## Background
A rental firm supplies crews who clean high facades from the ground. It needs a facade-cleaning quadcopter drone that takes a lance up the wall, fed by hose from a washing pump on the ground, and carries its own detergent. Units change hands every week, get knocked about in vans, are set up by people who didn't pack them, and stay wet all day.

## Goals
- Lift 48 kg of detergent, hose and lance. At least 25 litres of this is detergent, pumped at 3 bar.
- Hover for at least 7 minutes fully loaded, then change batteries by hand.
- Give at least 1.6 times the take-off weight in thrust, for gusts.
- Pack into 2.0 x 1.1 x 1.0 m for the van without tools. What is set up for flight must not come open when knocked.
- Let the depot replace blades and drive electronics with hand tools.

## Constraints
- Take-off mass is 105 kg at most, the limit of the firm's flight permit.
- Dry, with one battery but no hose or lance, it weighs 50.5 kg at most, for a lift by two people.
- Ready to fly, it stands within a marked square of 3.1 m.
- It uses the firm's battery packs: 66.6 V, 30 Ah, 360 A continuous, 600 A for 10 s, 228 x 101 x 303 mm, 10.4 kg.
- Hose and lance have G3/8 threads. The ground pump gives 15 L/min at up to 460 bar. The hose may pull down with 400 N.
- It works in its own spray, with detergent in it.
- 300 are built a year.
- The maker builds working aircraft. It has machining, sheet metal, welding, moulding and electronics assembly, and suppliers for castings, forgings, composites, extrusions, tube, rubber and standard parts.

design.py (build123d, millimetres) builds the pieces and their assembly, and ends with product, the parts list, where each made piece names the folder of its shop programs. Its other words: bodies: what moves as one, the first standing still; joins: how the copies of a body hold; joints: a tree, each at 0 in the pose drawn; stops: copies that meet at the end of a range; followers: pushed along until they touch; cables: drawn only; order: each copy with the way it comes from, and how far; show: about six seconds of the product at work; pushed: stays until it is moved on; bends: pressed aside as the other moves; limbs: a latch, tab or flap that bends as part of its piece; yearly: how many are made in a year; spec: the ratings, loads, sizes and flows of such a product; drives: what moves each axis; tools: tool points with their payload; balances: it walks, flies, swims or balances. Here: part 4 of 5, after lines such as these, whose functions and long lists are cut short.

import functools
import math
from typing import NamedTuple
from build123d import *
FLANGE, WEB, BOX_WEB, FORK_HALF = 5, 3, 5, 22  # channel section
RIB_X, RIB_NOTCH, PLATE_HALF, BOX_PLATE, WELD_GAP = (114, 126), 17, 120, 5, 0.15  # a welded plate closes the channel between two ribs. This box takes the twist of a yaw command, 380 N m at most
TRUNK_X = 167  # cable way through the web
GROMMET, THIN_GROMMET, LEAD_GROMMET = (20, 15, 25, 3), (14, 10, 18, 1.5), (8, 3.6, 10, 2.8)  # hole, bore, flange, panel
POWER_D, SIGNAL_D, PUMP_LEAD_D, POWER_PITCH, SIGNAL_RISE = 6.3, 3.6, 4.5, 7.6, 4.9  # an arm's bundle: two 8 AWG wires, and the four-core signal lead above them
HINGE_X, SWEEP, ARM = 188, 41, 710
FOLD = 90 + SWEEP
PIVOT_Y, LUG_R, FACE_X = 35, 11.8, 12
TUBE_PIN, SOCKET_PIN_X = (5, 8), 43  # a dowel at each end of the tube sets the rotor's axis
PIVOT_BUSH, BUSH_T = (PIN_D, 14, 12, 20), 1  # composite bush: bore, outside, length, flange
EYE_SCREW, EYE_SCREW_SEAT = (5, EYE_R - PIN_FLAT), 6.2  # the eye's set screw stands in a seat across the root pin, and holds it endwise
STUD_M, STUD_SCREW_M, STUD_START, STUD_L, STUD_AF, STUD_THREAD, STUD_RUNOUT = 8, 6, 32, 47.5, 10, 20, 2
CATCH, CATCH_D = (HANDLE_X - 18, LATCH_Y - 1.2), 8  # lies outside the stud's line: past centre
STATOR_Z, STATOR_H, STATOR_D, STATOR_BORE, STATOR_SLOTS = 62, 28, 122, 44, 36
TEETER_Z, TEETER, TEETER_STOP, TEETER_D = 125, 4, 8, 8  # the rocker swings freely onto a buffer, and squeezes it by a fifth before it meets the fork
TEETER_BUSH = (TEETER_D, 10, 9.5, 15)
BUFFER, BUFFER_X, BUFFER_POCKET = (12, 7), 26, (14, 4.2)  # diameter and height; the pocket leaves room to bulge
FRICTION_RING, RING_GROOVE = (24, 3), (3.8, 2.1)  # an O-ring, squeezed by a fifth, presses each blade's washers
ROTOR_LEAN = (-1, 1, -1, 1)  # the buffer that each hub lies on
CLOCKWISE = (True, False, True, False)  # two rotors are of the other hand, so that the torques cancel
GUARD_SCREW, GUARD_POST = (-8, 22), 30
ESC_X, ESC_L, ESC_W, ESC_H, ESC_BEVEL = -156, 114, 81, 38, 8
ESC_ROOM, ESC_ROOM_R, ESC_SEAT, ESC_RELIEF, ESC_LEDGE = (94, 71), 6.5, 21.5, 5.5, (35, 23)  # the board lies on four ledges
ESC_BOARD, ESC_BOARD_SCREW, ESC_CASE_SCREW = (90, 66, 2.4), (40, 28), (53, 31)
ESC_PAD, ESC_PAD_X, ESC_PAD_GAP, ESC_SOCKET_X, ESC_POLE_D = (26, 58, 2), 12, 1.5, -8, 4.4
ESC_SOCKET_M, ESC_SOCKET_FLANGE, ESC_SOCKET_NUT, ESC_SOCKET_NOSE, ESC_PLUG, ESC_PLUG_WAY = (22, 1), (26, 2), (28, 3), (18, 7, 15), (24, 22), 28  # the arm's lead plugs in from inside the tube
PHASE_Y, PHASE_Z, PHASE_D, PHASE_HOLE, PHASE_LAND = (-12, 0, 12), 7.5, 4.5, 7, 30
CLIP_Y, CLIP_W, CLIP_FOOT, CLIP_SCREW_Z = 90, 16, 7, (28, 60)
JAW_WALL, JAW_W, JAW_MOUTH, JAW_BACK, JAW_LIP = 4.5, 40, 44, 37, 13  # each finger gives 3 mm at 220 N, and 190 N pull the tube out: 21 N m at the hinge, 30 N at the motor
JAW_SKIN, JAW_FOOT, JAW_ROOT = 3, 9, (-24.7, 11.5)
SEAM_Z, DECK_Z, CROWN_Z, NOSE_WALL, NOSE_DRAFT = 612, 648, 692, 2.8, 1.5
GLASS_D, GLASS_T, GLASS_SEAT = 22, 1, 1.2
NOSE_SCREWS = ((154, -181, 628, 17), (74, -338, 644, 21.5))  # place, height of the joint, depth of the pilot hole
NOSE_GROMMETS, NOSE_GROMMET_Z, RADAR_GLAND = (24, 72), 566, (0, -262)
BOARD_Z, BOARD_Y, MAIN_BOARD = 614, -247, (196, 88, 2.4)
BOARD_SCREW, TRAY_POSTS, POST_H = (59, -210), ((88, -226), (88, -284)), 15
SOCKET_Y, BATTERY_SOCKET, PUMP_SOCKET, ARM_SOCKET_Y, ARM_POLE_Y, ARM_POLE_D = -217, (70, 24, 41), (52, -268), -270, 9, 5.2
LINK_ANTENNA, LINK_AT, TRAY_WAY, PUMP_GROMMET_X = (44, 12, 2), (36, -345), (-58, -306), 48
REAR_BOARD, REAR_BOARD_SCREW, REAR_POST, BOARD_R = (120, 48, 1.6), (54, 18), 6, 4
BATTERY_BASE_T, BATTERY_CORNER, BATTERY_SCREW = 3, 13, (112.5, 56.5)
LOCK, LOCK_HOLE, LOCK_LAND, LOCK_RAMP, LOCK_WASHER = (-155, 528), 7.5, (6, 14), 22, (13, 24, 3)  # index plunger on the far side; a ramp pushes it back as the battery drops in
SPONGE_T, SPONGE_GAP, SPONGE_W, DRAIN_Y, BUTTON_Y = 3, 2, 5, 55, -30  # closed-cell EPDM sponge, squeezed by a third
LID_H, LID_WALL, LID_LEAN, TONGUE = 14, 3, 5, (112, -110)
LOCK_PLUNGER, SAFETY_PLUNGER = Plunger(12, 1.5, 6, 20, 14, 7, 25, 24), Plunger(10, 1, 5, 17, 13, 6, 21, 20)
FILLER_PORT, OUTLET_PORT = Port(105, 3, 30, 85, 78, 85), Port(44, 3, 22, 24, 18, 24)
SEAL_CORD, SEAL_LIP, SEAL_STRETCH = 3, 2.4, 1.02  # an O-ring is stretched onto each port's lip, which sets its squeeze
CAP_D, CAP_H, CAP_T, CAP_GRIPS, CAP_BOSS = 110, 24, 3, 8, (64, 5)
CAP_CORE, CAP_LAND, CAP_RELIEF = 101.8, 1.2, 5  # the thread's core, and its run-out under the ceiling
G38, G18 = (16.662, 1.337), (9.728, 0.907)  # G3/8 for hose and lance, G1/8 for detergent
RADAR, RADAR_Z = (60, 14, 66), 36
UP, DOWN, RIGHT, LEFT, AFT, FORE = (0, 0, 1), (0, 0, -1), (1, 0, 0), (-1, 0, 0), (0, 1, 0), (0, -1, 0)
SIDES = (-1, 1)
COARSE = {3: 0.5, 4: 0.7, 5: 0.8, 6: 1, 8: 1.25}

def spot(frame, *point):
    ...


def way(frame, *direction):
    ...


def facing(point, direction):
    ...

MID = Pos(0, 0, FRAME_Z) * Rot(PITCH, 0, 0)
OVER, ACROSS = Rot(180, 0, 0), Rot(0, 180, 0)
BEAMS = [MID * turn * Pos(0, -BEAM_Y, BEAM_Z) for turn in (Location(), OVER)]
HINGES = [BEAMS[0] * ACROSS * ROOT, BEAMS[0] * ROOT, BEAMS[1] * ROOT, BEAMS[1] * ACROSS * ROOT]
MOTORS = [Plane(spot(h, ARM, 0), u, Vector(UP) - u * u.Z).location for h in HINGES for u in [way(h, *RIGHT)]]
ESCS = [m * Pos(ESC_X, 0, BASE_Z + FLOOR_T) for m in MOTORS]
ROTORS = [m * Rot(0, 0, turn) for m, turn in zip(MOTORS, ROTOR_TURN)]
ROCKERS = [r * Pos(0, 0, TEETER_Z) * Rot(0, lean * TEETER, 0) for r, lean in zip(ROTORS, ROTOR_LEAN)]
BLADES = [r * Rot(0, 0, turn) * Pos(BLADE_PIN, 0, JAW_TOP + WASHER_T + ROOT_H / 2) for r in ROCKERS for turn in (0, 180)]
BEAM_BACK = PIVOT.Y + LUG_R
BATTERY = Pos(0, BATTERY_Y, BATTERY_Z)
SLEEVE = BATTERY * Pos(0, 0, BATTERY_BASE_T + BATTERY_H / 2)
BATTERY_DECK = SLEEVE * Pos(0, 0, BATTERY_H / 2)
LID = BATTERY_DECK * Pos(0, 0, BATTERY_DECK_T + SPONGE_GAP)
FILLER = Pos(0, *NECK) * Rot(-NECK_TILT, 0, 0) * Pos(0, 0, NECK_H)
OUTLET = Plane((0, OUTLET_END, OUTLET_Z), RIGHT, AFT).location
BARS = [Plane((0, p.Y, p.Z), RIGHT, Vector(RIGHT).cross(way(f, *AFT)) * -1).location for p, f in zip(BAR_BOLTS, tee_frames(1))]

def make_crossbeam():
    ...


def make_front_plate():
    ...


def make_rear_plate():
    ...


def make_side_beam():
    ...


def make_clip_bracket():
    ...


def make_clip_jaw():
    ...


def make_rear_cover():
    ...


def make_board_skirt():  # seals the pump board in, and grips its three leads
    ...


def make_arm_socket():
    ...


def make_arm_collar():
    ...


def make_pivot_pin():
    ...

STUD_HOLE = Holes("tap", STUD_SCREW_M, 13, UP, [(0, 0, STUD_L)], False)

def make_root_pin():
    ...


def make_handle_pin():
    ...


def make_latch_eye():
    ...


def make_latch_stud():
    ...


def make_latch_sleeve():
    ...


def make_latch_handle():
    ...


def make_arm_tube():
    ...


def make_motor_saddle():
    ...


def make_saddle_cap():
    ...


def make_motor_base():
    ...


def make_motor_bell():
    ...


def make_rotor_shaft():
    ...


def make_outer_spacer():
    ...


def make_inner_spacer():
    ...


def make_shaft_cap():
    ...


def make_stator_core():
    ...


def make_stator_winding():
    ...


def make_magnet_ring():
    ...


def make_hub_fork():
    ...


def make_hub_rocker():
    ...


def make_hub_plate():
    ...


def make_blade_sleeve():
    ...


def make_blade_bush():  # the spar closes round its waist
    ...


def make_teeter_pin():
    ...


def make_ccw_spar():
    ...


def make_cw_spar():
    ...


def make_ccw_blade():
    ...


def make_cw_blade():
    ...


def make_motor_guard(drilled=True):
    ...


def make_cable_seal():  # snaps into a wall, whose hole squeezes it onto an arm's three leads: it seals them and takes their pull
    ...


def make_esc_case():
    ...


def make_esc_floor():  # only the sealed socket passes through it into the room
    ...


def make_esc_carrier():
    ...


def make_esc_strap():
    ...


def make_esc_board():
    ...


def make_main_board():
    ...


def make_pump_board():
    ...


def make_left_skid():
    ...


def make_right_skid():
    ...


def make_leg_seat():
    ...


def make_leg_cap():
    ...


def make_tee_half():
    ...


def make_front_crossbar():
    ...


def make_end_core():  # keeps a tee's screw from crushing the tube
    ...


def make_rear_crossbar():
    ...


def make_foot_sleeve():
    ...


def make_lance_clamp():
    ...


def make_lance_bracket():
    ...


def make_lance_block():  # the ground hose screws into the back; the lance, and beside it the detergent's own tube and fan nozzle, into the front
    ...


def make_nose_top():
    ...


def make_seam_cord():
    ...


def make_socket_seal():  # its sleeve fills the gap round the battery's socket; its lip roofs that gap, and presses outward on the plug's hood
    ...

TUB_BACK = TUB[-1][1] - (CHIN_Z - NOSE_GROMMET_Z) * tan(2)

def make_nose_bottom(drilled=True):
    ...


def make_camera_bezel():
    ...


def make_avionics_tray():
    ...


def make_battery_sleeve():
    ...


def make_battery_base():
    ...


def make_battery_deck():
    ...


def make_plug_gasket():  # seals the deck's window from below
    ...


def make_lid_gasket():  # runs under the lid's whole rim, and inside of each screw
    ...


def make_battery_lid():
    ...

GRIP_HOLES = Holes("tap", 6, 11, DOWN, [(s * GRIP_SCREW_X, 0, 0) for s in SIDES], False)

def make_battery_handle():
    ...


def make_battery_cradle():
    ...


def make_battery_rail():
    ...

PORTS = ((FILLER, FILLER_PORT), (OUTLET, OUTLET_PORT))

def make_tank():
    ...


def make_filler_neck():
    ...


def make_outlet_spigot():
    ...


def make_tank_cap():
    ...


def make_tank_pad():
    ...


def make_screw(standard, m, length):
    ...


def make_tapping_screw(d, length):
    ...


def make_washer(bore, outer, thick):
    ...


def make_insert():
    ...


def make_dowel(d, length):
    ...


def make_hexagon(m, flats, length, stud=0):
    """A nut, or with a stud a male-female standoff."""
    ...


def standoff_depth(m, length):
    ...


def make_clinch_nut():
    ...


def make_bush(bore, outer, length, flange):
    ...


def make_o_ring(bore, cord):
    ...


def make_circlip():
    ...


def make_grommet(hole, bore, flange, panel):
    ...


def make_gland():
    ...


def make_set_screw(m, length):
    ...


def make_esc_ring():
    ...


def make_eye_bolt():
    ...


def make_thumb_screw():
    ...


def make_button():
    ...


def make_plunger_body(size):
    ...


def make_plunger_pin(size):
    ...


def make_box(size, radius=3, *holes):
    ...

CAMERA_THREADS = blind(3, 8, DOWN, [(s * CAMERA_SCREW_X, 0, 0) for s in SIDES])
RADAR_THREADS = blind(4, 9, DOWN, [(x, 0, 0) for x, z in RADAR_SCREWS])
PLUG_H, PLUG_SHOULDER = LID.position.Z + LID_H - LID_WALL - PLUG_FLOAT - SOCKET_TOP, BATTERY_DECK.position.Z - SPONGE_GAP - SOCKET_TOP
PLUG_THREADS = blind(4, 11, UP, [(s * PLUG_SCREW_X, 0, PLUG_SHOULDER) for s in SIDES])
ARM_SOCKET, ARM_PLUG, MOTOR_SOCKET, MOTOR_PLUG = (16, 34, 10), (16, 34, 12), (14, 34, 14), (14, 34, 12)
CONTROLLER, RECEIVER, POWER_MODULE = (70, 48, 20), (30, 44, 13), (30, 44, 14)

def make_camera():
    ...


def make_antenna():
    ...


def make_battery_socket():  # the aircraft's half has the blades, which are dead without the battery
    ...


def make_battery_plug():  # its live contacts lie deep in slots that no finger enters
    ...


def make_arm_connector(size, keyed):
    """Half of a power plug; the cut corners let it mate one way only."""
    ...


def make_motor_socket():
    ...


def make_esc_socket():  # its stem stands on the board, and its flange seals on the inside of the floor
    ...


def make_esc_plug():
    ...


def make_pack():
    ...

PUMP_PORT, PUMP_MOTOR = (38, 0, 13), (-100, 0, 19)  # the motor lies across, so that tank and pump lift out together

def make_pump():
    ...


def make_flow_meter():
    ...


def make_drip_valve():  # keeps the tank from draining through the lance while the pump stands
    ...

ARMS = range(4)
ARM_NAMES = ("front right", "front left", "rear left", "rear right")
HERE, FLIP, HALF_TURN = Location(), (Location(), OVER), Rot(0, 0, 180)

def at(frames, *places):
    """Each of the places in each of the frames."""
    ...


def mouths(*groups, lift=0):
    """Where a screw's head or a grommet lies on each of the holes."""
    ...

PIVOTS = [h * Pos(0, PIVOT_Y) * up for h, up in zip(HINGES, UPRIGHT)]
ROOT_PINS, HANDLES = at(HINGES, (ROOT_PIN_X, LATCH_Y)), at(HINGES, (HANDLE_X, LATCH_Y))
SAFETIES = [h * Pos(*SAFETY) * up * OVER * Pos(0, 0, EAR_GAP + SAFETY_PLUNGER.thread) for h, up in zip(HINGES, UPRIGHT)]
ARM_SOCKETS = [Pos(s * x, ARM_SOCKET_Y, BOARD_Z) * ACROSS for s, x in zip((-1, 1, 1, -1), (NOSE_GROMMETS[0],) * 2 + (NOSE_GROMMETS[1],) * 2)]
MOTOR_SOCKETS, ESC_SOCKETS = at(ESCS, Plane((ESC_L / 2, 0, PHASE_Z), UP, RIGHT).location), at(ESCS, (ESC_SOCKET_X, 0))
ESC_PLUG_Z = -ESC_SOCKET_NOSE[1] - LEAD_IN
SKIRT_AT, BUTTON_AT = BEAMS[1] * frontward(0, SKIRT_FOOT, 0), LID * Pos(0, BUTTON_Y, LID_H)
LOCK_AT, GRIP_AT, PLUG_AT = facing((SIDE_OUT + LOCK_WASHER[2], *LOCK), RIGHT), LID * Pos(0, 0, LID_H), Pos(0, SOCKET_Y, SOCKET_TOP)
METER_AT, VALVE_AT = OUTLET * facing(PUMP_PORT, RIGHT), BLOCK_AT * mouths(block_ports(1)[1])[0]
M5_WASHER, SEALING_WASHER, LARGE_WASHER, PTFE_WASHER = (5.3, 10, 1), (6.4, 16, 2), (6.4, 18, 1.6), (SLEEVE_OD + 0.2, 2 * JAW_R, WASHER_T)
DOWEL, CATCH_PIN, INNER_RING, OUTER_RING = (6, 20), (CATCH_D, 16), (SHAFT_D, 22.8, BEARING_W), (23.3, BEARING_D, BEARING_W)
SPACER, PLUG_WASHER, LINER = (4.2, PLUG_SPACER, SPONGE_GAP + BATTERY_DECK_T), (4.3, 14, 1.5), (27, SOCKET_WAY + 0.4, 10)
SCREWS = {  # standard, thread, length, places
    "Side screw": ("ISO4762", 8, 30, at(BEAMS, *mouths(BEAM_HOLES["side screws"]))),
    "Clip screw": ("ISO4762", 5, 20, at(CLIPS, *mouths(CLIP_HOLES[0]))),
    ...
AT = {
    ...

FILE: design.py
    "Shell screw": [Pos(s * x, y, z - NOSE_WALL) * OVER for x, y, z, _ in NOSE_SCREWS for s in SIDES],
    "Tank": [HERE],
    "Filler neck": [FILLER],
    "Outlet spigot": [OUTLET],
    "Cap seal": at([FILLER], (0, 0, -SEAL_LIP / 2)),
    "Tank cap": at([FILLER], (0, 0, CAP_T - CAP_H)),
    "Union seal": at([OUTLET], (0, 0, -SEAL_LIP / 2)),
    "Pump": [OUTLET],
    "Flow meter": [METER_AT],
    "Battery base": [BATTERY],
    "Battery sleeve": [SLEEVE],
    "Battery pack": at([BATTERY], (0, 0, BATTERY_BASE_T)),
    "Battery deck": [BATTERY_DECK],
    "Lid gasket": at([LID], (0, 0, -SPONGE_GAP)),
    "Battery lid": [LID],
    "Power button": [BUTTON_AT],
    "Button nut": at([BUTTON_AT], OVER * Pos(0, 0, LID_WALL)),
    "Battery handle": [GRIP_AT],
    "Handle washer": at([GRIP_AT], *mouths(GRIP_HOLES, lift=LID_WALL)),
    "Battery plug": [PLUG_AT],
    "Plug gasket": at([PLUG_AT], (0, 0, PLUG_SHOULDER)),
    "Plug spacer": at([PLUG_AT], *mouths(PLUG_THREADS)),
    "Plug washer": at([PLUG_AT], *mouths(PLUG_THREADS, lift=SPACER[2])),
    **{name: screw[3] for name, screw in SCREWS.items()},
}


def placed(name, piece=None):
    piece = piece or make_screw(*SCREWS[name][:3])
    return [place * piece for place in AT[name]]


if __name__ == "__main__":
    assembly = Compound(children=[
        *placed("Crossbeam", make_crossbeam()),  # Crossbeam
        *placed("Front plate", make_front_plate()),  # Front plate
        *placed("Rear plate", make_rear_plate()),  # Rear plate
        *placed("Side beam", make_side_beam()),  # Side beam
        *placed("Frame dowel", make_dowel(*DOWEL)),  # Frame dowel
        *placed("Hose eye", make_eye_bolt()),  # Hose eye
        *placed("Trunk grommet", make_grommet(*GROMMET)),  # Trunk grommet
        *placed("Clip bracket", make_clip_bracket()),  # Clip bracket
        *placed("Clip jaw", make_clip_jaw()),  # Clip jaw
        *placed("Jaw washer", make_washer(*M5_WASHER)),  # Jaw washer
        *placed("Rear cover", make_rear_cover()),  # Rear cover
        *placed("Cover grommet", make_grommet(*THIN_GROMMET)),  # Cover grommet
        *placed("Board standoff", make_hexagon(3, 5.5, REAR_POST, 6)),  # Board standoff
        *placed("Pump board", make_pump_board()),  # Pump board
        *placed("Board skirt", make_board_skirt()),  # Board skirt
        *placed("Battery cradle", make_battery_cradle()),  # Battery cradle
        *placed("Rail nut", make_clinch_nut()),  # Rail nut
        *placed("Battery rail", make_battery_rail()),  # Battery rail
        *placed("Lock washer", make_washer(*LOCK_WASHER)),  # Lock washer
        *placed("Lock body", make_plunger_body(LOCK_PLUNGER)),  # Lock body
        *placed("Lock pin", make_plunger_pin(LOCK_PLUNGER)),  # Lock pin
        *placed("Tank pad", make_tank_pad()),  # Tank pad
        *placed("Tank screw", make_thumb_screw()),  # Tank screw
        *placed("Right skid", make_right_skid()),  # Right skid
        *placed("Left skid", make_left_skid()),  # Left skid
        *placed("Foot sleeve", make_foot_sleeve()),  # Foot sleeve
        *placed("Leg seat", make_leg_seat()),  # Leg seat
        *placed("Leg cap", make_leg_cap()),  # Leg cap
        *placed("Tee half", make_tee_half()),  # Tee half
        *placed("Tee nut", make_hexagon(4, 7, 5)),  # Tee nut
        *placed("Front crossbar", make_front_crossbar()),  # Front crossbar
        *placed("Rear crossbar", make_rear_crossbar()),  # Rear crossbar
        *placed("End core", make_end_core()),  # End core
        *placed("Lance clamp", make_lance_clamp()),  # Lance clamp
        *placed("Lance bracket", make_lance_bracket()),  # Lance bracket
        *placed("Lance block", make_lance_block()),  # Lance block
        *placed("Drip valve", make_drip_valve()),  # Drip valve
        *placed("Radar", make_box((RADAR[0], RADAR[2], RADAR[1]), 5, RADAR_THREADS)),  # Radar
        *placed("Arm socket", make_arm_socket()),  # Arm socket
        *placed("Cable liner", make_washer(*LINER)),  # Cable liner
        *placed("Pivot bush", make_bush(*PIVOT_BUSH)),  # Pivot bush
        *placed("Pivot pin", make_pivot_pin()),  # Pivot pin
        *placed("Pivot washer", make_washer(*LARGE_WASHER)),  # Pivot washer
        *placed("Catch pin", make_dowel(*CATCH_PIN)),  # Catch pin
        *placed("Safety body", make_plunger_body(SAFETY_PLUNGER)),  # Safety body
        *placed("Safety pin", make_plunger_pin(SAFETY_PLUNGER)),  # Safety pin
        *placed("Safety nut", make_hexagon(SAFETY_PLUNGER.d, 16, 5)),  # Safety nut
        *placed("Root pin", make_root_pin()),  # Root pin
        *placed("Latch eye", make_latch_eye()),  # Latch eye
        *placed("Eye screw", make_set_screw(*EYE_SCREW)),  # Eye screw
        *placed("Latch sleeve", make_latch_sleeve()),  # Latch sleeve
        *placed("Latch stud", make_latch_stud()),  # Latch stud
        *placed("Stud nut", make_hexagon(STUD_M, 13, 4)),  # Stud nut
        *placed("Handle pin", make_handle_pin()),  # Handle pin
        *placed("Latch handle", make_latch_handle()),  # Latch handle
        *placed("Arm tube", make_arm_tube()),  # Arm tube
        *placed("Socket pin", make_dowel(*TUBE_PIN)),  # Socket pin
        *placed("Arm collar", make_arm_collar()),  # Arm collar
        *placed("ESC strap", make_esc_strap()),  # ESC strap
        *placed("Motor saddle", make_motor_saddle()),  # Motor saddle
        *placed("Saddle pin", make_dowel(*TUBE_PIN)),  # Saddle pin
        *placed("Saddle cap", make_saddle_cap()),  # Saddle cap
        *placed("ESC carrier", make_esc_carrier()),  # ESC carrier
        *placed("ESC floor", make_esc_floor()),  # ESC floor
        *placed("ESC socket", make_esc_socket()),  # ESC socket
        *placed("ESC socket nut", make_washer(ESC_SOCKET_M[0], *ESC_SOCKET_NUT)),  # ESC socket nut
        *placed("ESC plug", make_esc_plug()),  # ESC plug
        *placed("ESC ring", make_esc_ring()),  # ESC ring
        *placed("ESC case", make_esc_case()),  # ESC case
        *placed("Thermal pad", make_box(ESC_PAD)),  # Thermal pad
        *placed("ESC board", make_esc_board()),  # ESC board
        *placed("Motor socket", make_motor_socket()),  # Motor socket
        *placed("Motor plug", make_arm_connector(MOTOR_PLUG, 1)),  # Motor plug
        *placed("Guard standoff", make_hexagon(4, 7, GUARD_POST, 8)),  # Guard standoff
        *placed("Motor guard", make_motor_guard()),  # Motor guard
        *placed("Motor base", make_motor_base()),  # Motor base
        *placed("Stator core", make_stator_core()),  # Stator core
        *placed("Stator winding", make_stator_winding()),  # Stator winding
        *placed("Bearing outer ring", make_washer(*OUTER_RING)),  # Bearing outer ring
        *placed("Bearing inner ring", make_washer(*INNER_RING)),  # Bearing inner ring
        *placed("Outer spacer", make_outer_spacer()),  # Outer spacer
        *placed("Inner spacer", make_inner_spacer()),  # Inner spacer
        *placed("Circlip", make_circlip()),  # Circlip
        *placed("Rotor shaft", make_rotor_shaft()),  # Rotor shaft
        *placed("Shaft cap", make_shaft_cap()),  # Shaft cap
        *placed("Motor bell", make_motor_bell()),  # Motor bell
        *placed("Magnet ring", make_magnet_ring()),  # Magnet ring
        *placed("Hub fork", make_hub_fork()),  # Hub fork
        *placed("Teeter buffer", make_washer(0, *BUFFER)),  # Teeter buffer
        *placed("Teeter pin", make_teeter_pin()),  # Teeter pin
        *placed("Teeter washer", make_washer(*M5_WASHER)),  # Teeter washer
        *placed("Hub rocker", make_hub_rocker()),  # Hub rocker
        *placed("Teeter bush", make_bush(*TEETER_BUSH)),  # Teeter bush
        *placed("Blade sleeve", make_blade_sleeve()),  # Blade sleeve
        *placed("Blade washer", make_washer(*PTFE_WASHER)),  # Blade washer
        *placed("Friction ring", make_o_ring(*FRICTION_RING)),  # Friction ring
        *placed("Hub plate", make_hub_plate()),  # Hub plate
        *placed("Blade bush", make_blade_bush()),  # Blade bush
        *placed("CW spar", make_cw_spar()),  # CW spar
        *placed("CCW spar", make_ccw_spar()),  # CCW spar
        *placed("CW blade", make_cw_blade()),  # CW blade
        *placed("CCW blade", make_ccw_blade()),  # CCW blade
        *placed("Nose bottom", make_nose_bottom()),  # Nose bottom
        *placed("Nose insert", make_insert()),  # Nose insert
        *placed("Nose grommet", make_cable_seal()),  # Nose grommet
        *placed("Pump grommet", make_grommet(*LEAD_GROMMET)),  # Pump grommet
        *placed("Link antenna", make_box(LINK_ANTENNA, 1)),  # Link antenna
        *placed("Radar gland", make_gland()),  # Radar gland
        *placed("Gland nut", make_hexagon(12, 18, 6)),  # Gland nut
        *placed("Camera bezel", make_camera_bezel()),  # Camera bezel
        *placed("Cover glass", make_washer(0, GLASS_D, GLASS_T)),  # Cover glass
        *placed("Main board", make_main_board()),  # Main board
        *placed("Battery socket", make_battery_socket()),  # Battery socket
        *placed("Arm power socket", make_arm_connector(ARM_SOCKET, -1)),  # Arm power socket
        *placed("Arm power plug", make_arm_connector(ARM_PLUG, 1)),  # Arm power plug
        *placed("Tray standoff", make_hexagon(3, 5.5, POST_H, 6)),  # Tray standoff
        *placed("Avionics tray", make_avionics_tray()),  # Avionics tray
        *placed("Tray grommet", make_grommet(*THIN_GROMMET)),  # Tray grommet
        *placed("Flight controller", make_box(CONTROLLER)),  # Flight controller
        *placed("Receiver", make_box(RECEIVER)),  # Receiver
        *placed("Power module", make_box(POWER_MODULE)),  # Power module
        *placed("Camera", make_camera()),  # Camera
        *placed("Seam cord", make_seam_cord()),  # Seam cord
        *placed("Nose top", make_nose_top()),  # Nose top
        *placed("Socket seal", make_socket_seal()),  # Socket seal
        *placed("Antenna", make_antenna()),  # Antenna
        *placed("Antenna nut", make_hexagon(12, 18, 6)),  # Antenna nut
        *placed("Shell screw", make_tapping_screw(4.2, 16)),  # Shell screw
        *placed("Tank", make_tank()),  # Tank
        *placed("Filler neck", make_filler_neck()),  # Filler neck
        *placed("Outlet spigot", make_outlet_spigot()),  # Outlet spigot
        *placed("Cap seal", make_o_ring(FILLER_PORT.seal, SEAL_CORD)),  # Cap seal
        *placed("Tank cap", make_tank_cap()),  # Tank cap
        *placed("Union seal", make_o_ring(OUTLET_PORT.seal, SEAL_CORD)),  # Union seal
        *placed("Pump", make_pump()),  # Pump
        *placed("Flow meter", make_flow_meter()),  # Flow meter
        *placed("Battery base", make_battery_base()),  # Battery base
        *placed("Battery sleeve", make_battery_sleeve()),  # Battery sleeve
        *placed("Battery pack", make_pack()),  # Battery pack
        *placed("Battery deck", make_battery_deck()),  # Battery deck
        *placed("Lid gasket", make_lid_gasket()),  # Lid gasket
        *placed("Battery lid", make_battery_lid()),  # Battery lid
        *placed("Power button", make_button()),  # Power button
        *placed("Button nut", make_hexagon(12, 18, 6)),  # Button nut
        *placed("Battery handle", make_battery_handle()),  # Battery handle
        *placed("Handle washer", make_washer(*SEALING_WASHER)),  # Handle washer
        *placed("Battery plug", make_battery_plug()),  # Battery plug
        *placed("Plug gasket", make_plug_gasket()),  # Plug gasket
        *placed("Plug spacer", make_washer(*SPACER)),  # Plug spacer
        *placed("Plug washer", make_washer(*PLUG_WASHER)),  # Plug washer
        *placed("Side screw"),  # Side screw
        *placed("Clip screw"),  # Clip screw
        *placed("Jaw screw"),  # Jaw screw
        *placed("Cover screw"),  # Cover screw
        *placed("Pump board screw"),  # Pump board screw
        *placed("Cradle screw"),  # Cradle screw
        *placed("Rail screw"),  # Rail screw
        *placed("Pad screw"),  # Pad screw
        *placed("Leg screw"),  # Leg screw
        *placed("Tee screw"),  # Tee screw
        *placed("Crossbar screw"),  # Crossbar screw
        *placed("Block screw"),  # Block screw
        *placed("Radar screw"),  # Radar screw
        *placed("Pivot screw"),  # Pivot screw
        *placed("Stud screw"),  # Stud screw
        *placed("Collar screw"),  # Collar screw
        *placed("Strap screw"),  # Strap screw
        *placed("Carrier screw"),  # Carrier screw
        *placed("Floor screw"),  # Floor screw
        *placed("Motor socket screw"),  # Motor socket screw
        *placed("Motor screw"),  # Motor screw
        *placed("ESC board screw"),  # ESC board screw
        *placed("ESC case screw"),  # ESC case screw
        *placed("Guard screw"),  # Guard screw
        *placed("Shaft screw"),  # Shaft screw
        *placed("Fork screw"),  # Fork screw
        *placed("Teeter screw"),  # Teeter screw
        *placed("Blade bolt"),  # Blade bolt
        *placed("Nose screw"),  # Nose screw
        *placed("Main board screw"),  # Main board screw
        *placed("Tray screw"),  # Tray screw
        *placed("Camera screw"),  # Camera screw
        *placed("Base screw"),  # Base screw
        *placed("Lid screw"),  # Lid screw
        *placed("Handle screw"),  # Handle screw
        *placed("Plug screw"),  # Plug screw
    ])


# ---------------------------------------------------------------- product
AL, AL_HARD, AL_SHEET, AL_EXTRUDED = "aluminium 6061-T6", "aluminium 7075-T6", "aluminium 5052-H32", "aluminium 6063-T6"
STAINLESS, PIN_STEEL, ACETAL, NYLON, EPDM = "stainless steel 303", "stainless steel 420", "acetal (POM)", "PA6-GF30", "rubber EPDM"
BLACK, DARK, GREY, BRIGHT = "#1b1b1d anodised", "#4a4a4c paint", "#b9babc paint", "aluminium"
BLACK_PLASTIC, GREY_PLASTIC, RUBBER, STEEL = "#1d1d1f plastic", "#c9cacc plastic", "black rubber", "stainless steel"
MADE = {
    (AL, BLACK): ("Crossbeam", "Front plate", "Rear plate", "Lance clamp", "Side beam", "Clip bracket", "Arm socket", "Latch handle", "ESC strap", "ESC case", "Motor base", "Right skid", "Left skid", "Front crossbar", "Rear crossbar", "Battery handle"),
    (AL, "#77787a anodised"): ("Motor bell", "Arm collar"),
    (AL, BRIGHT): ("Outer spacer", "End core"),
    (AL_HARD, BRIGHT): ("Hub fork",),
    (AL_HARD, BLACK): ("Hub rocker", "Hub plate", "Latch eye"),
    (AL_EXTRUDED, BLACK): ("Motor saddle", "Saddle cap", "Leg seat", "Leg cap", "Tee half"),
    (AL_EXTRUDED, DARK): ("Battery sleeve",),
    (AL_SHEET, BLACK): ("Rear cover", "Battery cradle", "ESC carrier", "ESC floor", "Battery base", "Battery deck"),
    (AL_SHEET, GREY): ("Lance bracket",),
    (AL_SHEET, BRIGHT): ("Avionics tray",),
    (PIN_STEEL, STEEL): ("Pivot pin", "Root pin", "Handle pin", "Teeter pin"),
    (STAINLESS, STEEL): ("Latch stud", "Blade sleeve", "Rotor shaft", "Inner spacer", "Shaft cap", "Lance block"),
    ("phosphor bronze", "bronze"): ("Blade bush",),
    (ACETAL, BLACK_PLASTIC): ("Latch sleeve", "Battery rail", "Tank pad"),
    (NYLON, BLACK_PLASTIC): ("CW spar", "CCW spar", "CW blade", "CCW blade", "Motor guard", "Battery lid", "Clip jaw"),
    ("ASA", GREY_PLASTIC): ("Nose top", "Nose bottom"),
    ("ASA", BLACK_PLASTIC): ("Camera bezel",),
    ("HDPE", "white plastic"): ("Tank", "Filler neck", "Outlet spigot"),
    ("PP", BLACK_PLASTIC): ("Tank cap",),
    (EPDM, RUBBER): ("Foot sleeve", "Nose grommet", "Socket seal", "Board skirt"),
    ("foam", RUBBER): ("Lid gasket", "Plug gasket"),
    ("FR4", "green"): ("ESC board", "Main board", "Pump board"),
}


def thread(male, d, pitch, start, end):
    return {"male": male, "d": d, "pitch": pitch, "from": list(start), "to": list(end)}


def tapped(*groups):
    return [thread(False, h.d, h.lead, p, Vector(p) - Vector(h.out) * h.depth) for h in groups for p in h.at]


def along(frame, z0, z1):
    return spot(frame, 0, 0, z0), spot(frame, 0, 0, z1)


def unit(name, material, finish, grams, *threads, **more):
    return {"bought": name, "material": material, "finish": finish, "grams": grams, **({"threads": list(threads)} if threads else {}), **more}


def fastener(name):
    """All are stainless: the aircraft works in spray."""
    return {"bought": name, "material": "stainless steel A2", "finish": STEEL}


def standoff(m, length, stud, material, grams):
    return unit(f"{material} hexagon spacer M{m} x {length}, with a stud of {stud}", material, material, grams,
                thread(True, m, COARSE[m], *along(HERE, -1.5 * COARSE[m], -stud)), thread(False, m, COARSE[m], *along(HERE, length, length - standoff_depth(m, length))))


def grommet(hole, bore, flange, panel, grams):
    return unit(f"rubber grommet for a {hole} mm hole, {hole} x {bore}, {panel} mm panel", "rubber", RUBBER, grams, flexible=True)


def o_ring(bore, cord):
    return {"bought": f"ORING {bore}x{cord}", "material": EPDM}


def bush(bore, outer, length, flange, grams):
    return unit(f"flanged composite bush {bore} x {outer} x {length}, flange {flange}", "mild steel strip with sintered bronze and PTFE lining", "tin-plated steel", grams)


MOTOR = "frameless outrunner motor set 122 x 28, 36 slots, 42 poles, 45 rpm/V, 75 V, 85 A rated, 150 A peak"
BATTERY_CONNECTOR = "six-blade battery connector 100 V, 500 A rated, 750 A for 30 s, with signal pins"
ESC_CONNECTOR = "keyed round bayonet connector M22, IP67, two poles 100 V 150 A and four signal pins"
SAFETY_UNIT, LOCK_UNIT = "index plunger M10x1, pin 5, travel 5, no rest position, stainless", "index plunger M12x1.5, pin 6, travel 6, no rest position, stainless"
BOUGHT = {
    **{name: fastener(f"{standard} M{m}x{length} A2 with locking patch") for name, (standard, m, length, _) in SCREWS.items()},
    "Frame dowel": fastener("ISO2338 6x20"),
    "Catch pin": fastener("ISO2338 8x16"),
    **dict.fromkeys(("Socket pin", "Saddle pin"), fastener("ISO2338 5x8")),
    "Hose eye": unit("eye bolt DIN 580 M8", "stainless steel A2", STEEL, 50, thread(True, 8, 1.25, *along(HERE, 0, -13))),
    "Tank screw": unit("knurled thumb screw DIN 464 M8 x 35 with locking patch", "stainless steel A2", "blackened steel", 65, thread(True, 8, 1.25, *along(HERE, 0, -35))),
    "Lock washer": unit("spacer washer 13 x 24 x 3", "stainless steel A2", STEEL, 7.5),
    "Plug spacer": unit("round spacer 4.2 x 6 x 5", "stainless steel A2", STEEL, 0.57),
    "Plug washer": unit("large washer 4.3 x 14 x 1.5", "stainless steel A2", STEEL, 1.6),
    "Button nut": fastener("ISO4035 M12x1"),
    "Cable liner": unit("silicone hose 27 x 32.4, cut to 10", "silicone", RUBBER, 2.9),
    "Seam cord": unit("self-adhesive closed-cell EPDM sponge cord 1.5 x 2, cut to length", "foam", RUBBER, 1.5, flexible=True),
    "Jaw washer": fastener("ISO7089 M5"),
    "Teeter washer": fastener("ISO7089 M5"),
    "Handle washer": unit("sealing washer 6.4 x 16 with a bonded rubber face", "stainless steel A2", STEEL, 1.8),
    "Pivot washer": unit("large washer ISO7093 M6, 18 x 1.6", "stainless steel A2", STEEL, 2.8),
    "Friction ring": o_ring(*FRICTION_RING),
    "Cap seal": o_ring(FILLER_PORT.seal, SEAL_CORD),
    "Union seal": o_ring(OUTLET_PORT.seal, SEAL_CORD),
    "ESC ring": unit("EPDM O-ring 104 x 2, laid in its groove", EPDM, RUBBER, 1.2),
    "Eye screw": fastener("ISO4026 M5x6 A2 with locking patch"),
    "Stud nut": fastener("ISO4035 M8"),
    "Safety nut": fastener("ISO4035 M10x1"),
    "Teeter buffer": unit("self-adhesive polyurethane buffer 12 x 7, 90 Shore A", "polyurethane rubber", RUBBER, 0.95),
    "Rail nut": fastener("CLINCH M4"),
    "Radar gland": {"bought": "GLAND M12"},
    "Gland nut": fastener("ISO4035 M12x1.5"),
    "Tee nut": fastener("ISO10511 M4"),
    "Antenna nut": fastener("ISO4035 M12x1"),
    "Shell screw": fastener("TAPPING 4.2x16"),
    "Nose insert": {"bought": "INSERT M3x6"},
    "Bearing outer ring": {"bought": "BEARING 6003"},  # 2RS, with a rubber seal on both sides
    "Bearing inner ring": {"bought": "BEARING 6003"},
    "Pivot bush": bush(*PIVOT_BUSH, 4.88),
    "Teeter bush": bush(*TEETER_BUSH, 2.75),
    "Blade washer": unit("PTFE thrust washer 14.2 x 38 x 1", "PTFE", BLACK_PLASTIC, 2.1),
    "Circlip": unit("bore circlip DIN 472 35 x 1.5, groove 37 x 1.6", "spring steel", "blackened spring steel", 3.282, flexible=True),
    "Board standoff": standoff(3, REAR_POST, 6, "brass", 1.41),
    "Tray standoff": standoff(3, POST_H, 6, "brass", 3.34),
    "Guard standoff": standoff(4, GUARD_POST, 8, "stainless steel", 10),
    "Trunk grommet": grommet(*GROMMET, 2.17),
    "Pump grommet": grommet(*LEAD_GROMMET, 0.4),
    "Cover grommet": grommet(*THIN_GROMMET, 1.06),
    "Tray grommet": grommet(*THIN_GROMMET, 1.06),
    "Cover glass": unit("glass disc 22 x 1, coated against reflection", "glass", "clear", 0.95),
    "Safety body": unit(SAFETY_UNIT, "stainless steel", STEEL, 10, thread(True, *SAFETY_PLUNGER[:2], *along(HERE, -1, -SAFETY_PLUNGER.thread))),
    "Safety pin": unit(SAFETY_UNIT, "stainless steel pin with a pa6 knob", "black", 10),
    "Lock body": unit(LOCK_UNIT, "stainless steel", STEEL, 16, thread(True, *LOCK_PLUNGER[:2], *along(HERE, -1, -LOCK_PLUNGER.thread))),
    "Lock pin": unit(LOCK_UNIT, "stainless steel pin with a pa6 knob", "black", 16),
    "Arm tube": unit("roll-wrapped carbon tube 50 x 46, cut to length and drilled", "carbon fibre", "#19191a plastic", 340),
    "Stator core": unit(MOTOR, "laminated silicon steel", "steel", 1250),
    "Stator winding": unit(MOTOR, "copper, varnished", "copper", 520),
    "Magnet ring": unit(MOTOR, "steel ring with neodymium magnets", "nickel", 360),
    "Thermal pad": unit("self-adhesive thermal gap pad 26 x 58 x 2, 6 W/m K", "silicone", "grey rubber", 8),
    "Battery pack": unit("lithium-polymer battery pack 18S 66.6 V 30 Ah, 360 A, 600 A for 10 s, semi-solid cells in a plastic case, with polarised leads, protection board, CAN, main switch with soft start, fuse and thermistors", "lithium cells", "black plastic", 10400),
    "Battery socket": unit(f"{BATTERY_CONNECTOR}, board half with blades and guide pins", "PA6-GF30", BLACK_PLASTIC, 145),
    "Battery plug": unit(f"{BATTERY_CONNECTOR}, finger-safe cable half with hood", "PA6-GF30", BLACK_PLASTIC, 140, *tapped(PLUG_THREADS)),
    "Power button": unit("push button M12 x 1 with lamp and panel seal, IP67, 12 V", "stainless steel", "blackened steel", 9, thread(True, 12, 1, *along(HERE, 0, -10))),
    "ESC socket": unit(f"{ESC_CONNECTOR}, board half with its panel seal", "PA6", BLACK_PLASTIC, 22, thread(True, *ESC_SOCKET_M, *along(HERE, -1, -ESC_SOCKET_NOSE[1]))),
    "ESC socket nut": unit("slotted ring nut M22 x 1", "brass", "nickel", 5.5, thread(False, *ESC_SOCKET_M, *along(HERE, 0, ESC_SOCKET_NUT[1]))),
    "ESC plug": unit(f"{ESC_CONNECTOR}, cable half", "PA6", BLACK_PLASTIC, 20),
    "Motor socket": unit("keyed, sealed three-pole connector 100 V 150 A, female half with flange and panel seal", "PA6", BLACK_PLASTIC, 18),
    "Motor plug": unit("keyed, sealed three-pole connector 100 V 150 A, male half", "PA6", BLACK_PLASTIC, 16),
    "Link antenna": unit("self-adhesive dipole antenna 2.4 GHz with coaxial lead", "FR4", BLACK_PLASTIC, 3),
    "Arm power socket": unit("keyed two-pole connector 100 V 150 A with signal pins, board half", "PA6", BLACK_PLASTIC, 13),
    "Arm power plug": unit("keyed two-pole connector 100 V 150 A with signal pins, cable half with contacts that draw out", "PA6", BLACK_PLASTIC, 15),
    "Flight controller": unit("flight controller with inertial unit, barometer, RTK receiver, two CAN ports and pulse outputs, 12 V 5 W", "aluminium", BLACK, 110),
    "Receiver": unit("radio link receiver and video sender 2.4 GHz, with Ethernet and two antenna ports, 12 V 4 W", "aluminium", BLACK, 35),
    "Power module": unit("power module 80 V to 12 V 5 A, with fuse", "aluminium", BLACK, 40),
    "Camera": unit("wide-angle Ethernet camera with lamp, IP67, 12 V 8 W", "aluminium", BLACK, 90, *tapped(CAMERA_THREADS)),

    "Antenna": unit("helical satellite antenna with M12 x 1 stud, IP67", "ASA", GREY_PLASTIC, 30, thread(True, 12, 1, *along(HERE, 0, -11))),
    "Radar": unit("distance radar 79 GHz, IP67, 12 V 3 W", "PC", GREY_PLASTIC, 90, *tapped(RADAR_THREADS)),
    "Pump": unit("brushless diaphragm pump 48 V 40 W, 3 L/min at 3 bar, with M44 x 3 union and sealed plug", "PP", BLACK_PLASTIC, 390,
                 thread(False, *OUTLET_PORT[:2], *along(HERE, -15, 0)), thread(False, *G18, *along(facing(PUMP_PORT, RIGHT), 0, -9))),
    "Flow meter": unit("ultrasonic flow meter 0.3 to 10 L/min, 12 V, G1/8 to hose 8", "PP", BLACK_PLASTIC, 60, thread(True, *G18, *along(HERE, 0, -7))),
    "Drip valve": unit("anti-drip check valve G1/8 to hose 8, opens at 0.3 bar", "stainless steel", STEEL, 32, thread(True, *G18, *along(HERE, 0, -7))),
}
PIECES = {name: {"folder": name.lower().replace(" ", "_"), "material": material, "finish": finish} for (material, finish), names in MADE.items() for name in names} | BOUGHT
CAP_TURNS = 7
PIECES["Nose grommet"]["folder"] = "cable_seal"
PIECES["Latch stud"]["threads"] = [thread(True, STUD_M, COARSE[STUD_M], *along(HERE, -STUD_RUNOUT, -STUD_THREAD)), *tapped(STUD_HOLE)]
PIECES["Filler neck"]["threads"], PIECES["Outlet spigot"]["threads"] = ([thread(True, *port[:2], *along(HERE, -SEAL_LIP, -port.length))] for _, port in PORTS)
PIECES["Tank cap"]["threads"] = [thread(False, *FILLER_PORT[:2], *along(HERE, 0, CAP_H - CAP_T - CAP_LAND - CAP_RELIEF))]


def copies(*names, arm=None):
    """All copies of these pieces, or those of one arm."""
    every = [[f"{name}-{i + 1}" for i in range(len(AT[name]))] for name in names]
    return [c for cs in every for i, c in enumerate(cs) if arm is None or i * len(ARMS) // len(cs) == arm]


def one(name, arm):
    return copies(name, arm=arm)[0]


def place_of(copy):
    name, number = copy.rsplit("-", 1)
    return AT[name][int(number) - 1]


def blade(k, piece="blade"):
    """Blade k of the eight, or its spar."""
    return f"{'CW' if CLOCKWISE[k // 2] else 'CCW'} {piece}-{k // 4 * 2 + k % 2 + 1}"


def xyz(v):
    return [round(c, 4) + 0.0 for c in v]


def joined(how, names, to):
    """Joins each copy of these pieces to its share of the copies of another."""
    hosts = copies(to)
    return [[c, hosts[i * len(hosts) // len(AT[name])], how] for name in names.split(", ") for i, c in enumerate(copies(name))]


def joint(name, kind, on, moves, frame, axis=UP, **more):
    return {"name": name, "type": kind, "on": on, "moves": moves, "at": xyz(frame.position), "axis": xyz(way(frame, *axis)), **more}


ARM_PIECES = ("Arm socket", "Pivot bush", "Catch pin", "Safety body", "Safety nut", "Arm tube", "Arm collar", "Collar screw", "ESC strap", "Strap screw", "Motor saddle", "Saddle cap", "Motor screw",
              "ESC carrier", "Carrier screw", "ESC floor", "Floor screw", "ESC ring", "ESC case", "ESC case screw", "Thermal pad", "ESC board", "ESC board screw", "ESC socket", "ESC socket nut", "ESC plug",
              "Guard standoff", "Motor guard", "Guard screw", "Motor base", "Stator core", "Stator winding", "Bearing outer ring", "Outer spacer", "Circlip", "Cable liner", "Socket pin", "Saddle pin",
              "Motor socket", "Motor socket screw", "Motor plug")
STUD_PIECES = ("Root pin", "Latch eye", "Eye screw", "Latch sleeve", "Latch stud", "Stud nut", "Handle pin", "Stud screw")
ROTOR_PIECES = ("Rotor shaft", "Bearing inner ring", "Inner spacer", "Shaft cap", "Shaft screw", "Motor bell", "Magnet ring", "Hub fork", "Fork screw", "Teeter buffer", "Teeter pin", "Teeter washer", "Teeter screw")
HUB_PIECES = ("Hub rocker", "Teeter bush", "Blade sleeve", "Blade washer", "Friction ring", "Hub plate", "Blade bolt")
BATTERY_PIECES = ("Battery base", "Base screw", "Battery sleeve", "Battery pack", "Battery lid", "Lid screw", "Battery handle", "Handle washer", "Handle screw", "Battery plug", "Plug screw",
                  "Plug spacer", "Plug washer", "Plug gasket", "Battery deck", "Lid gasket", "Power button", "Button nut")
JAW_OF = (1, 2, 4, 3)
HOOK_ON, STUD_IN, STUD_SCREW_IN = (((x, 0, 0), (0, -40, 0)) for x in (CATCH_D / 2 + 0.3, STUD_THREAD, 26))
HANDLE_OPEN, HANDLE_STOPS, STUD_OPEN, STUD_STOPS, BLADE_FOLD = 80, (105, 105, 152, 152), 14.5, (15.5, 15.5, 85, 85), 104
TEETER_RANGE = [TEETER - TEETER_STOP, TEETER + TEETER_STOP]


def unlatched(k):
    return {f"{ARM_NAMES[k]} safety": SAFETY_PLUNGER.pin, f"{ARM_NAMES[k]} latch": HANDLE_OPEN, f"{ARM_NAMES[k]} stud": STUD_OPEN}


def arm_bodies(k):
    n = ARM_NAMES[k]
    return {f"{n} arm": copies(*ARM_PIECES, arm=k), f"{n} rotor": copies(*ROTOR_PIECES, arm=k), f"{n} hub": copies(*HUB_PIECES, arm=k),
            f"{n} stud": copies(*STUD_PIECES, arm=k), f"{n} handle": [one("Latch handle", k)], f"{n} safety pin": [one("Safety pin", k)],
            **{f"{n} blade {j + 1}": [blade(2 * k + j), blade(2 * k + j, "spar"), f"Blade bush-{2 * k + j + 1}"] for j in range(2)}}


def arm_joints(k):
    n, front = ARM_NAMES[k], 3 - k
    first = {**unlatched(front), f"{ARM_NAMES[front]} fold": FOLD} if k > 1 else {}  # a rear arm folds under the front one
    drawn = {f"{n} safety": SAFETY_PLUNGER.pin}
    return [
        joint(f"{n} fold", "hinge", "frame", f"{n} arm", HINGES[k] * Pos(0, PIVOT_Y), range=[0, FOLD], after={**unlatched(k), **first}, holds_by=[one("Latch handle", k), one("Catch pin", k)]),
        joint(f"{n} stud", "hinge", "frame", f"{n} stud", ROOT_PINS[k], DOWN, range=[0, STUD_STOPS[k]], after={**drawn, f"{n} latch": HANDLE_OPEN}, holds_by="hand"),
        joint(f"{n} latch", "hinge", f"{n} stud", f"{n} handle", HANDLES[k], DOWN, range=[0, HANDLE_STOPS[k]], after=drawn, holds_by=[one("Safety pin", k), one("Latch handle", k)]),
        joint(f"{n} safety", "slide", f"{n} arm", f"{n} safety pin", SAFETIES[k], range=[0, SAFETY_PLUNGER.pin]),
        joint(f"{n} rotor", "hinge", f"{n} arm", f"{n} rotor", ROTORS[k], DOWN if CLOCKWISE[k] else UP),
        joint(f"{n} teeter", "hinge", f"{n} rotor", f"{n} hub", ROCKERS[k], (0, -ROTOR_LEAN[k], 0), range=TEETER_RANGE, holds_by="load"),
        *(joint(f"{n} blade {j + 1}", "hinge", f"{n} hub", f"{n} blade {j + 1}", BLADES[2 * k + j], range=[-BLADE_FOLD, BLADE_FOLD],
                holds_by=[f"Blade washer-{4 * k + 2 * j + 2}", blade(2 * k + j)]) for j in range(2))]


def arm_stops(k):
    n = ARM_NAMES[k]
    pairs = [("fold", 0, one("Arm socket", k), f"Crossbeam-{k // 2 + 1}"), ("fold", FOLD, one("Arm tube", k), f"Clip jaw-{JAW_OF[k]}"),
             ("latch", 0, one("Latch handle", k), one("Arm tube", k)), *(("teeter", a, one("Hub rocker", k), one("Hub fork", k)) for a in TEETER_RANGE)]
    return [{"joint": f"{n} {j}", "at": a, "between": [p, q]} for j, a, p, q in pairs]


def jaw_fingers():
    """Both fingers of each clip spring apart as the tube passes."""
    return [{"name": f"{n} clip finger {j + 1}", "of": jaw, "box": [[-JAW_BACK, -JAW_W, min(s * JAW_ROOT[1], s * JAW_BACK)], [JAW_BACK, JAW_W, max(s * JAW_ROOT[1], s * JAW_BACK)]],
             "at": xyz(spot(place_of(jaw), JAW_ROOT[0], 0, s * JAW_ROOT[1])), "axis": xyz(way(place_of(jaw), 0, -s, 0)), "range": [0, 5.2]}
            for n, jaw in zip(ARM_NAMES, (f"Clip jaw-{k}" for k in JAW_OF)) for j, s in enumerate(SIDES)]


def put(what, toward=UP, travel=40, frame=None, arm=None, **more):
    """Steps that fit these copies, each from this side of its own frame or of the one given."""
    steps = {}
    for c in [c for n in what.split(", ") for c in ([n] if n[0] == "@" or n[-1].isdigit() else copies(n, arm=arm))]:
        steps.setdefault(tuple(xyz(way(frame or place_of(c), *toward))), []).append(c)
    return [{"put": cs, "from": list(d), "travel": travel, **more} for d, cs in steps.items()]


def group(name, first, *steps):
    return [{"group": name, "steps": [{"put": [first]}, *(s for step in steps for s in step)]}]


def arm_order(k):
    fit, m, h, r = functools.partial(put, arm=k), MOTORS[k], HINGES[k], ROTORS[k]
    bearing = lambda j: put(f"Bearing outer ring-{2 * k + j}, Bearing inner ring-{2 * k + j}", UP, 60, m)
    return [
        *group(f"bell {k}", one("Motor bell", k), fit("Magnet ring", DOWN), fit("Rotor shaft", DOWN, 60), fit("Hub fork"), fit("Fork screw"), fit("Teeter buffer")),
        *group(f"motor {k}", one("Motor base", k), bearing(1), fit("Outer spacer", UP, 50), fit("Inner spacer", UP, 50), bearing(2), fit("Circlip", UP, 10),
               fit("Stator core, Stator winding", UP, 45), put(f"@bell {k}", UP, 70, m), fit("Shaft cap", DOWN), fit("Shaft screw")),
        *group(f"board {k}", one("ESC board", k), fit("ESC socket", DOWN)),
        *group(f"controller {k}", one("ESC case", k), fit("Motor socket"), fit("Motor socket screw"), fit("Thermal pad", DOWN), put(f"@board {k}", DOWN, 40, m), fit("ESC board screw"),
               fit("ESC ring", DOWN), fit("ESC floor", DOWN), fit("Floor screw"), fit("ESC socket nut"), fit("ESC plug", DOWN)),
        *group(f"arm {k}", one("Arm socket", k), fit("Pivot bush"), fit("Catch pin"), fit("Cable liner"), fit("Arm collar", UP, 40), fit("Arm tube", RIGHT, 80), fit("Socket pin"), fit("Collar screw"),
               fit("ESC strap", UP, 280), fit("Strap screw"), fit("Motor saddle", AFT), fit("Saddle pin"), fit("ESC carrier", UP, 20), fit("Carrier screw"), put(f"@motor {k}", UP, 20, m),
               fit("Saddle cap", AFT), fit("Motor screw", UP, 70), put(f"@controller {k}", UP, 45, m), fit("ESC case screw"),
               [{"put": [one("Motor plug", k)], "path": [xyz(way(m, *move)) for move in ((8, 0, 0), (0, 60, 0))]}], fit("Guard standoff"), fit("Motor guard", DOWN, 130), fit("Guard screw")),
        *put(f"@arm {k}", RIGHT, 70, h), *fit("Pivot pin", UP, 80), *fit("Pivot washer"), *fit("Pivot screw"),
        *fit("Latch eye", (0.4, -1, 0), 40), *fit("Latch sleeve", (0.4, -1, 0), 40, h), *fit("Root pin", UP, 75, PIVOTS[k]), *fit("Eye screw"),
        *group(f"stud {k}", one("Latch stud", k), fit("Stud nut", DOWN)), {"put": [f"@stud {k}"], "path": [xyz(way(h, *move)) for move in STUD_IN]},
        *group(f"handle {k}", one("Latch handle", k), fit("Handle pin")), {"put": [f"@handle {k}"], "path": [xyz(way(h, *move)) for move in HOOK_ON]},
        {"put": [one("Stud screw", k)], "path": [xyz(way(h, *move)) for move in STUD_SCREW_IN]}, *fit("Safety nut"), *fit("Safety body, Safety pin")]


def hub_order(k):
    fit, washers = functools.partial(put, arm=k), copies("Blade washer", arm=k)
    moulded = [group(f"blade {b}", f"Blade bush-{b + 1}", put(blade(b, "spar")), put(blade(b))) + put(f"@blade {b}", frame=BLADES[b]) for b in (2 * k, 2 * k + 1)]
    return [*group(f"hub {k}", one("Hub rocker", k), fit("Teeter bush"), fit("Blade sleeve"), put(", ".join(washers[::2])), *moulded,
                   put(", ".join(washers[1::2])), fit("Friction ring"), fit("Hub plate"), fit("Blade bolt")),
            *put(f"@hub {k}", UP, 40, ROTORS[k]), *fit("Teeter pin", UP, 55), *fit("Teeter washer"), *fit("Teeter screw")]


def skid_order(k):
    skid_copy = ("Right skid-1", "Left skid-1")[k]
    return [*group(f"skid {k}", skid_copy, [{"put": [f"Foot sleeve-{2 * k + j}"], "along": skid_copy} for j in (1, 2)]), *put(f"@skid {k}", (SIDES[k], 0, 0), 40, HERE)]


ORDER = [
    {"put": ["Crossbeam-1"]}, *put("Front plate", FORE), *group("rear beam", "Crossbeam-2", put("Rear plate", FORE)), *put("Frame dowel-1, Frame dowel-2"),
    *group("cradle", "Battery cradle-1", put("Rail nut"), put("Battery rail"), put("Rail screw"), put("Side beam-1", LEFT, 40, HERE), put("Side beam-2", RIGHT, 40, HERE), put("Cradle screw")),
    *put("@cradle", AFT, 40, MID), *put("Frame dowel-3, Frame dowel-4", DOWN), *put("@rear beam", FORE, 40, BEAMS[1]), *put("Side screw", UP, 60), *put("Trunk grommet"), *put("Hose eye"),
    *put("Tank pad"), *put("Pad screw"), *put("Clip bracket", RIGHT), *put("Clip screw"), *put("Clip jaw", RIGHT), *put("Jaw washer"), *put("Jaw screw"),
    *put("Leg seat", FORE), *skid_order(0), *skid_order(1), *put("Leg cap", AFT), *put("Leg screw", UP, 60),
    *group("front bar", "Front crossbar-1", put("End core-1, End core-2")), *put("@front bar", AFT, 40, BARS[0]),
    *group("rear bar", "Rear crossbar-1", put("End core-3, End core-4")), *put("@rear bar", AFT, 40, BARS[1]),
    *put("Tee half", AFT), *put("Tee screw"), *put("Crossbar screw"), *put("Tee nut"),
    *group("lance mount", "Lance bracket-1", put("Radar"), put("Radar screw")), *put("Lance clamp", AFT), *put("@lance mount", DOWN, 80, HERE),
    *group("lance block", "Lance block-1", put("Drip valve")), *put("@lance block", DOWN, 20, HERE), *put("Block screw"),
    *(step for k in ARMS for step in arm_order(k)),
    *put("Board standoff"), *put("Pump board"), *put("Pump board screw"), *put("Board skirt"), *group("rear cover", "Rear cover-1", put("Cover grommet")), *put("@rear cover", FORE, 70, BEAMS[1]), *put("Cover screw"),
    *group("lower nose", "Nose bottom-1", put("Nose insert"), put("Nose grommet"), put("Pump grommet"), put("Link antenna"), put("Radar gland"), put("Gland nut"), put("Camera bezel", FORE), put("Cover glass")), *put("@lower nose", FORE, 120, BEAMS[0]), *put("Nose screw"),
    *group("main board", "Main board-1", put("Battery socket"), put("Arm power socket"), put("Arm power plug")), *put("@main board", UP, 40, HERE), *put("Main board screw"), *put("Tray standoff"),
    *group("tray", "Avionics tray-1", put("Tray grommet"), put("Camera"), put("Camera screw"), put("Flight controller, Receiver, Power module")), *put("@tray", UP, 90, HERE), *put("Tray screw"),
    {"put": ["Seam cord-1"], "in_place": "wound"}, *group("upper nose", "Nose top-1", put("Antenna"), put("Antenna nut")), *put("@upper nose", UP, 60, HERE), *put("Shell screw"), *put("Socket seal"),
    *group("pump", "Pump-1", put("Flow meter")), *group("tank", "Tank-1", put("Filler neck, Outlet spigot"), put("Cap seal, Union seal"), put("@pump", UP, 20, OUTLET)),
    *put("@tank", UP, 500, HERE), *put("Tank screw"), *put("Tank cap", UP, 30),
    *(step for k in ARMS for step in hub_order(k)),
    *group("battery lid", "Battery lid-1", put("Battery handle"), put("Handle washer"), put("Handle screw"), put("Power button"), put("Button nut")),
    *group("battery plug", "Battery plug-1", put("Plug gasket")),
    *group("battery deck", "Battery deck-1", put("@battery plug", DOWN, 40, HERE), put("Plug spacer"), put("Plug washer"), put("Plug screw"), put("Lid gasket")),
    *group("battery", "Battery base-1", put("Battery pack"), put("Battery sleeve", UP, 330), put("Base screw"), put("@battery deck", UP, 40, HERE), put("@battery lid", UP, 40, HERE), put("Lid screw")),
    *put("@battery", UP, 420, HERE), *put("Lock washer"), *put("Lock body, Lock pin")]


def route(body, frame, *rows):
    """Points of a cable's way in a frame: place, heading and, for a bundle, the way in which its wires lie side by side."""
    return [(body, spot(frame, *p), *(way(frame, *Vector(d).normalized()) for d in directions)) for p, *directions in rows]


def cable(d, points, across=0, above=0, finish=RUBBER):
    shift = lambda heading, side=Vector(): side * across + heading.cross(side) * above
    return {"d": d, "finish": finish, "through": [[body, xyz(p + shift(*ways)), xyz(ways[0])] for body, p, *ways in points]}


BEND, PLUG_BEND = 24, 21
COIL_X, COIL_R, COIL_PITCH, COIL_TURNS = 60, 14, 104, 4  # the leads lie coiled in the tube: that stores 110 mm, and folding draws out 60


NOTCH_Y, NOTCH_Z = 15.5, (-9, 6)  # a front arm's leads pass a rib low in its notch, and a rear arm's above them


def from_nose(k):
    """From an arm's plug out of the nose, through the front plate and along the box to a rib's notch. The leads are drawn back through their seals as the main board goes down."""
    s, x, z = (-1, 1, 1, -1)[k], ARM_SOCKETS[k].position.X, NOTCH_Z[k // 2]
    plug = BOARD_Z - ARM_SOCKET[2] - ARM_PLUG[2]
    return (route("frame", HERE, ((x, ARM_SOCKET_Y, plug), DOWN, (-s, 0, 0)), ((x, TUB_BACK - 2, NOSE_GROMMET_Z), AFT, (-s, 0, 0)))
            + route("frame", BEAMS[0], ((x + s * BEND, BEND - 4.5, z / 2), (s, 0, z / 40), AFT), ((s * PLATE_HALF, NOTCH_Y, z), (s, -0.1, 0), AFT)))


def along_side(k):
    """Through the front crossbeam's web, down the side beam and through the rear one's web."""
    s, web = (1, -1)[k - 2], BEAM_BACK - WEB
    return (route("frame", BEAMS[0], ((s * (TRUNK_X - BEND), BEAM_BACK - BEND - 1, 3), (s, 0, 0), AFT), ((s * TRUNK_X, BEAM_BACK - 1, 0), AFT, (-s, 0, 0)), ((s * TRUNK_X, BEAM_BACK + 3, 0), AFT, (-s, 0, 0)))
            + route("frame", MID, *(((s * 158, y, z), (0, 1, -0.6), (-s, 0, 0)) for y, z in ((-CLIP_Y, 50), (CLIP_Y, -50))))
            + route("frame", BEAMS[1], ((s * TRUNK_X, BEAM_BACK + 3, 0), FORE, (-s, 0, 0)), ((s * TRUNK_X, web - 2, 0), FORE, (-s, 0, 0))))


def coiled(hand):
    """An arm's bundle along its tube. It lies flat at both ends, and takes half a twist if it comes in the other way up."""
    count, rows = 4 * COIL_TURNS, []
    for i in range(1, count):
        turn, twist, run = i * math.pi / 2, math.pi * (hand < 0) * (1 - i / count), COIL_PITCH / 2 / math.pi
        heading = Vector(run, COIL_R * math.cos(turn), -COIL_R * math.sin(turn)).normalized()
        side = Vector(0, math.cos(twist), math.sin(twist))
        rows.append(((COIL_X - ARM + run * turn, COIL_R * math.sin(turn), COIL_R * math.cos(turn)), heading, side - heading * side.dot(heading)))
    return [((30 - ARM, 0, 0), RIGHT, (0, hand, 0)), *rows]


def arm_cables(k):
    s, body, board, plug = (-1, 1, 1, -1)[k], f"{ARM_NAMES[k]} arm", ESC_SEAT - ESC_BOARD[2], ESC_PLUG_Z - ESC_PLUG[1]
    inboard = along_side(k) if k > 1 else route("frame", BEAMS[0], ((s * 140, 13, -8), (s, -0.15, 0), AFT))
    rise = route(body, ESC_SOCKETS[k], ((-PLUG_BEND, 0, plug - PLUG_BEND), RIGHT, AFT), ((0, 0, plug), UP, AFT))
    lead = from_nose(k) + inboard + route(body, MOTORS[k], *coiled((1, 1, -1, -1)[k] * s)) + rise
    tails = [route(body, ESCS[k], ((PHASE_LAND, y, board), DOWN), ((ESC_ROOM[0] / 2 - 2, y, PHASE_Z), RIGHT), ((ESC_L / 2, y, PHASE_Z), RIGHT)) for y in PHASE_Y]
    phases = [route(body, ESCS[k], ((ESC_L / 2 + MOTOR_SOCKET[2] + MOTOR_PLUG[2], y, PHASE_Z), RIGHT)) + route(body, MOTORS[k], ((-53, y, STATOR_Z - 5.1), UP)) for y in PHASE_Y]
    return [*(cable(POWER_D, lead, s * POWER_PITCH / 2) for s in SIDES), cable(SIGNAL_D, lead, 0, SIGNAL_RISE), *(cable(PHASE_D, p) for p in tails + phases)]
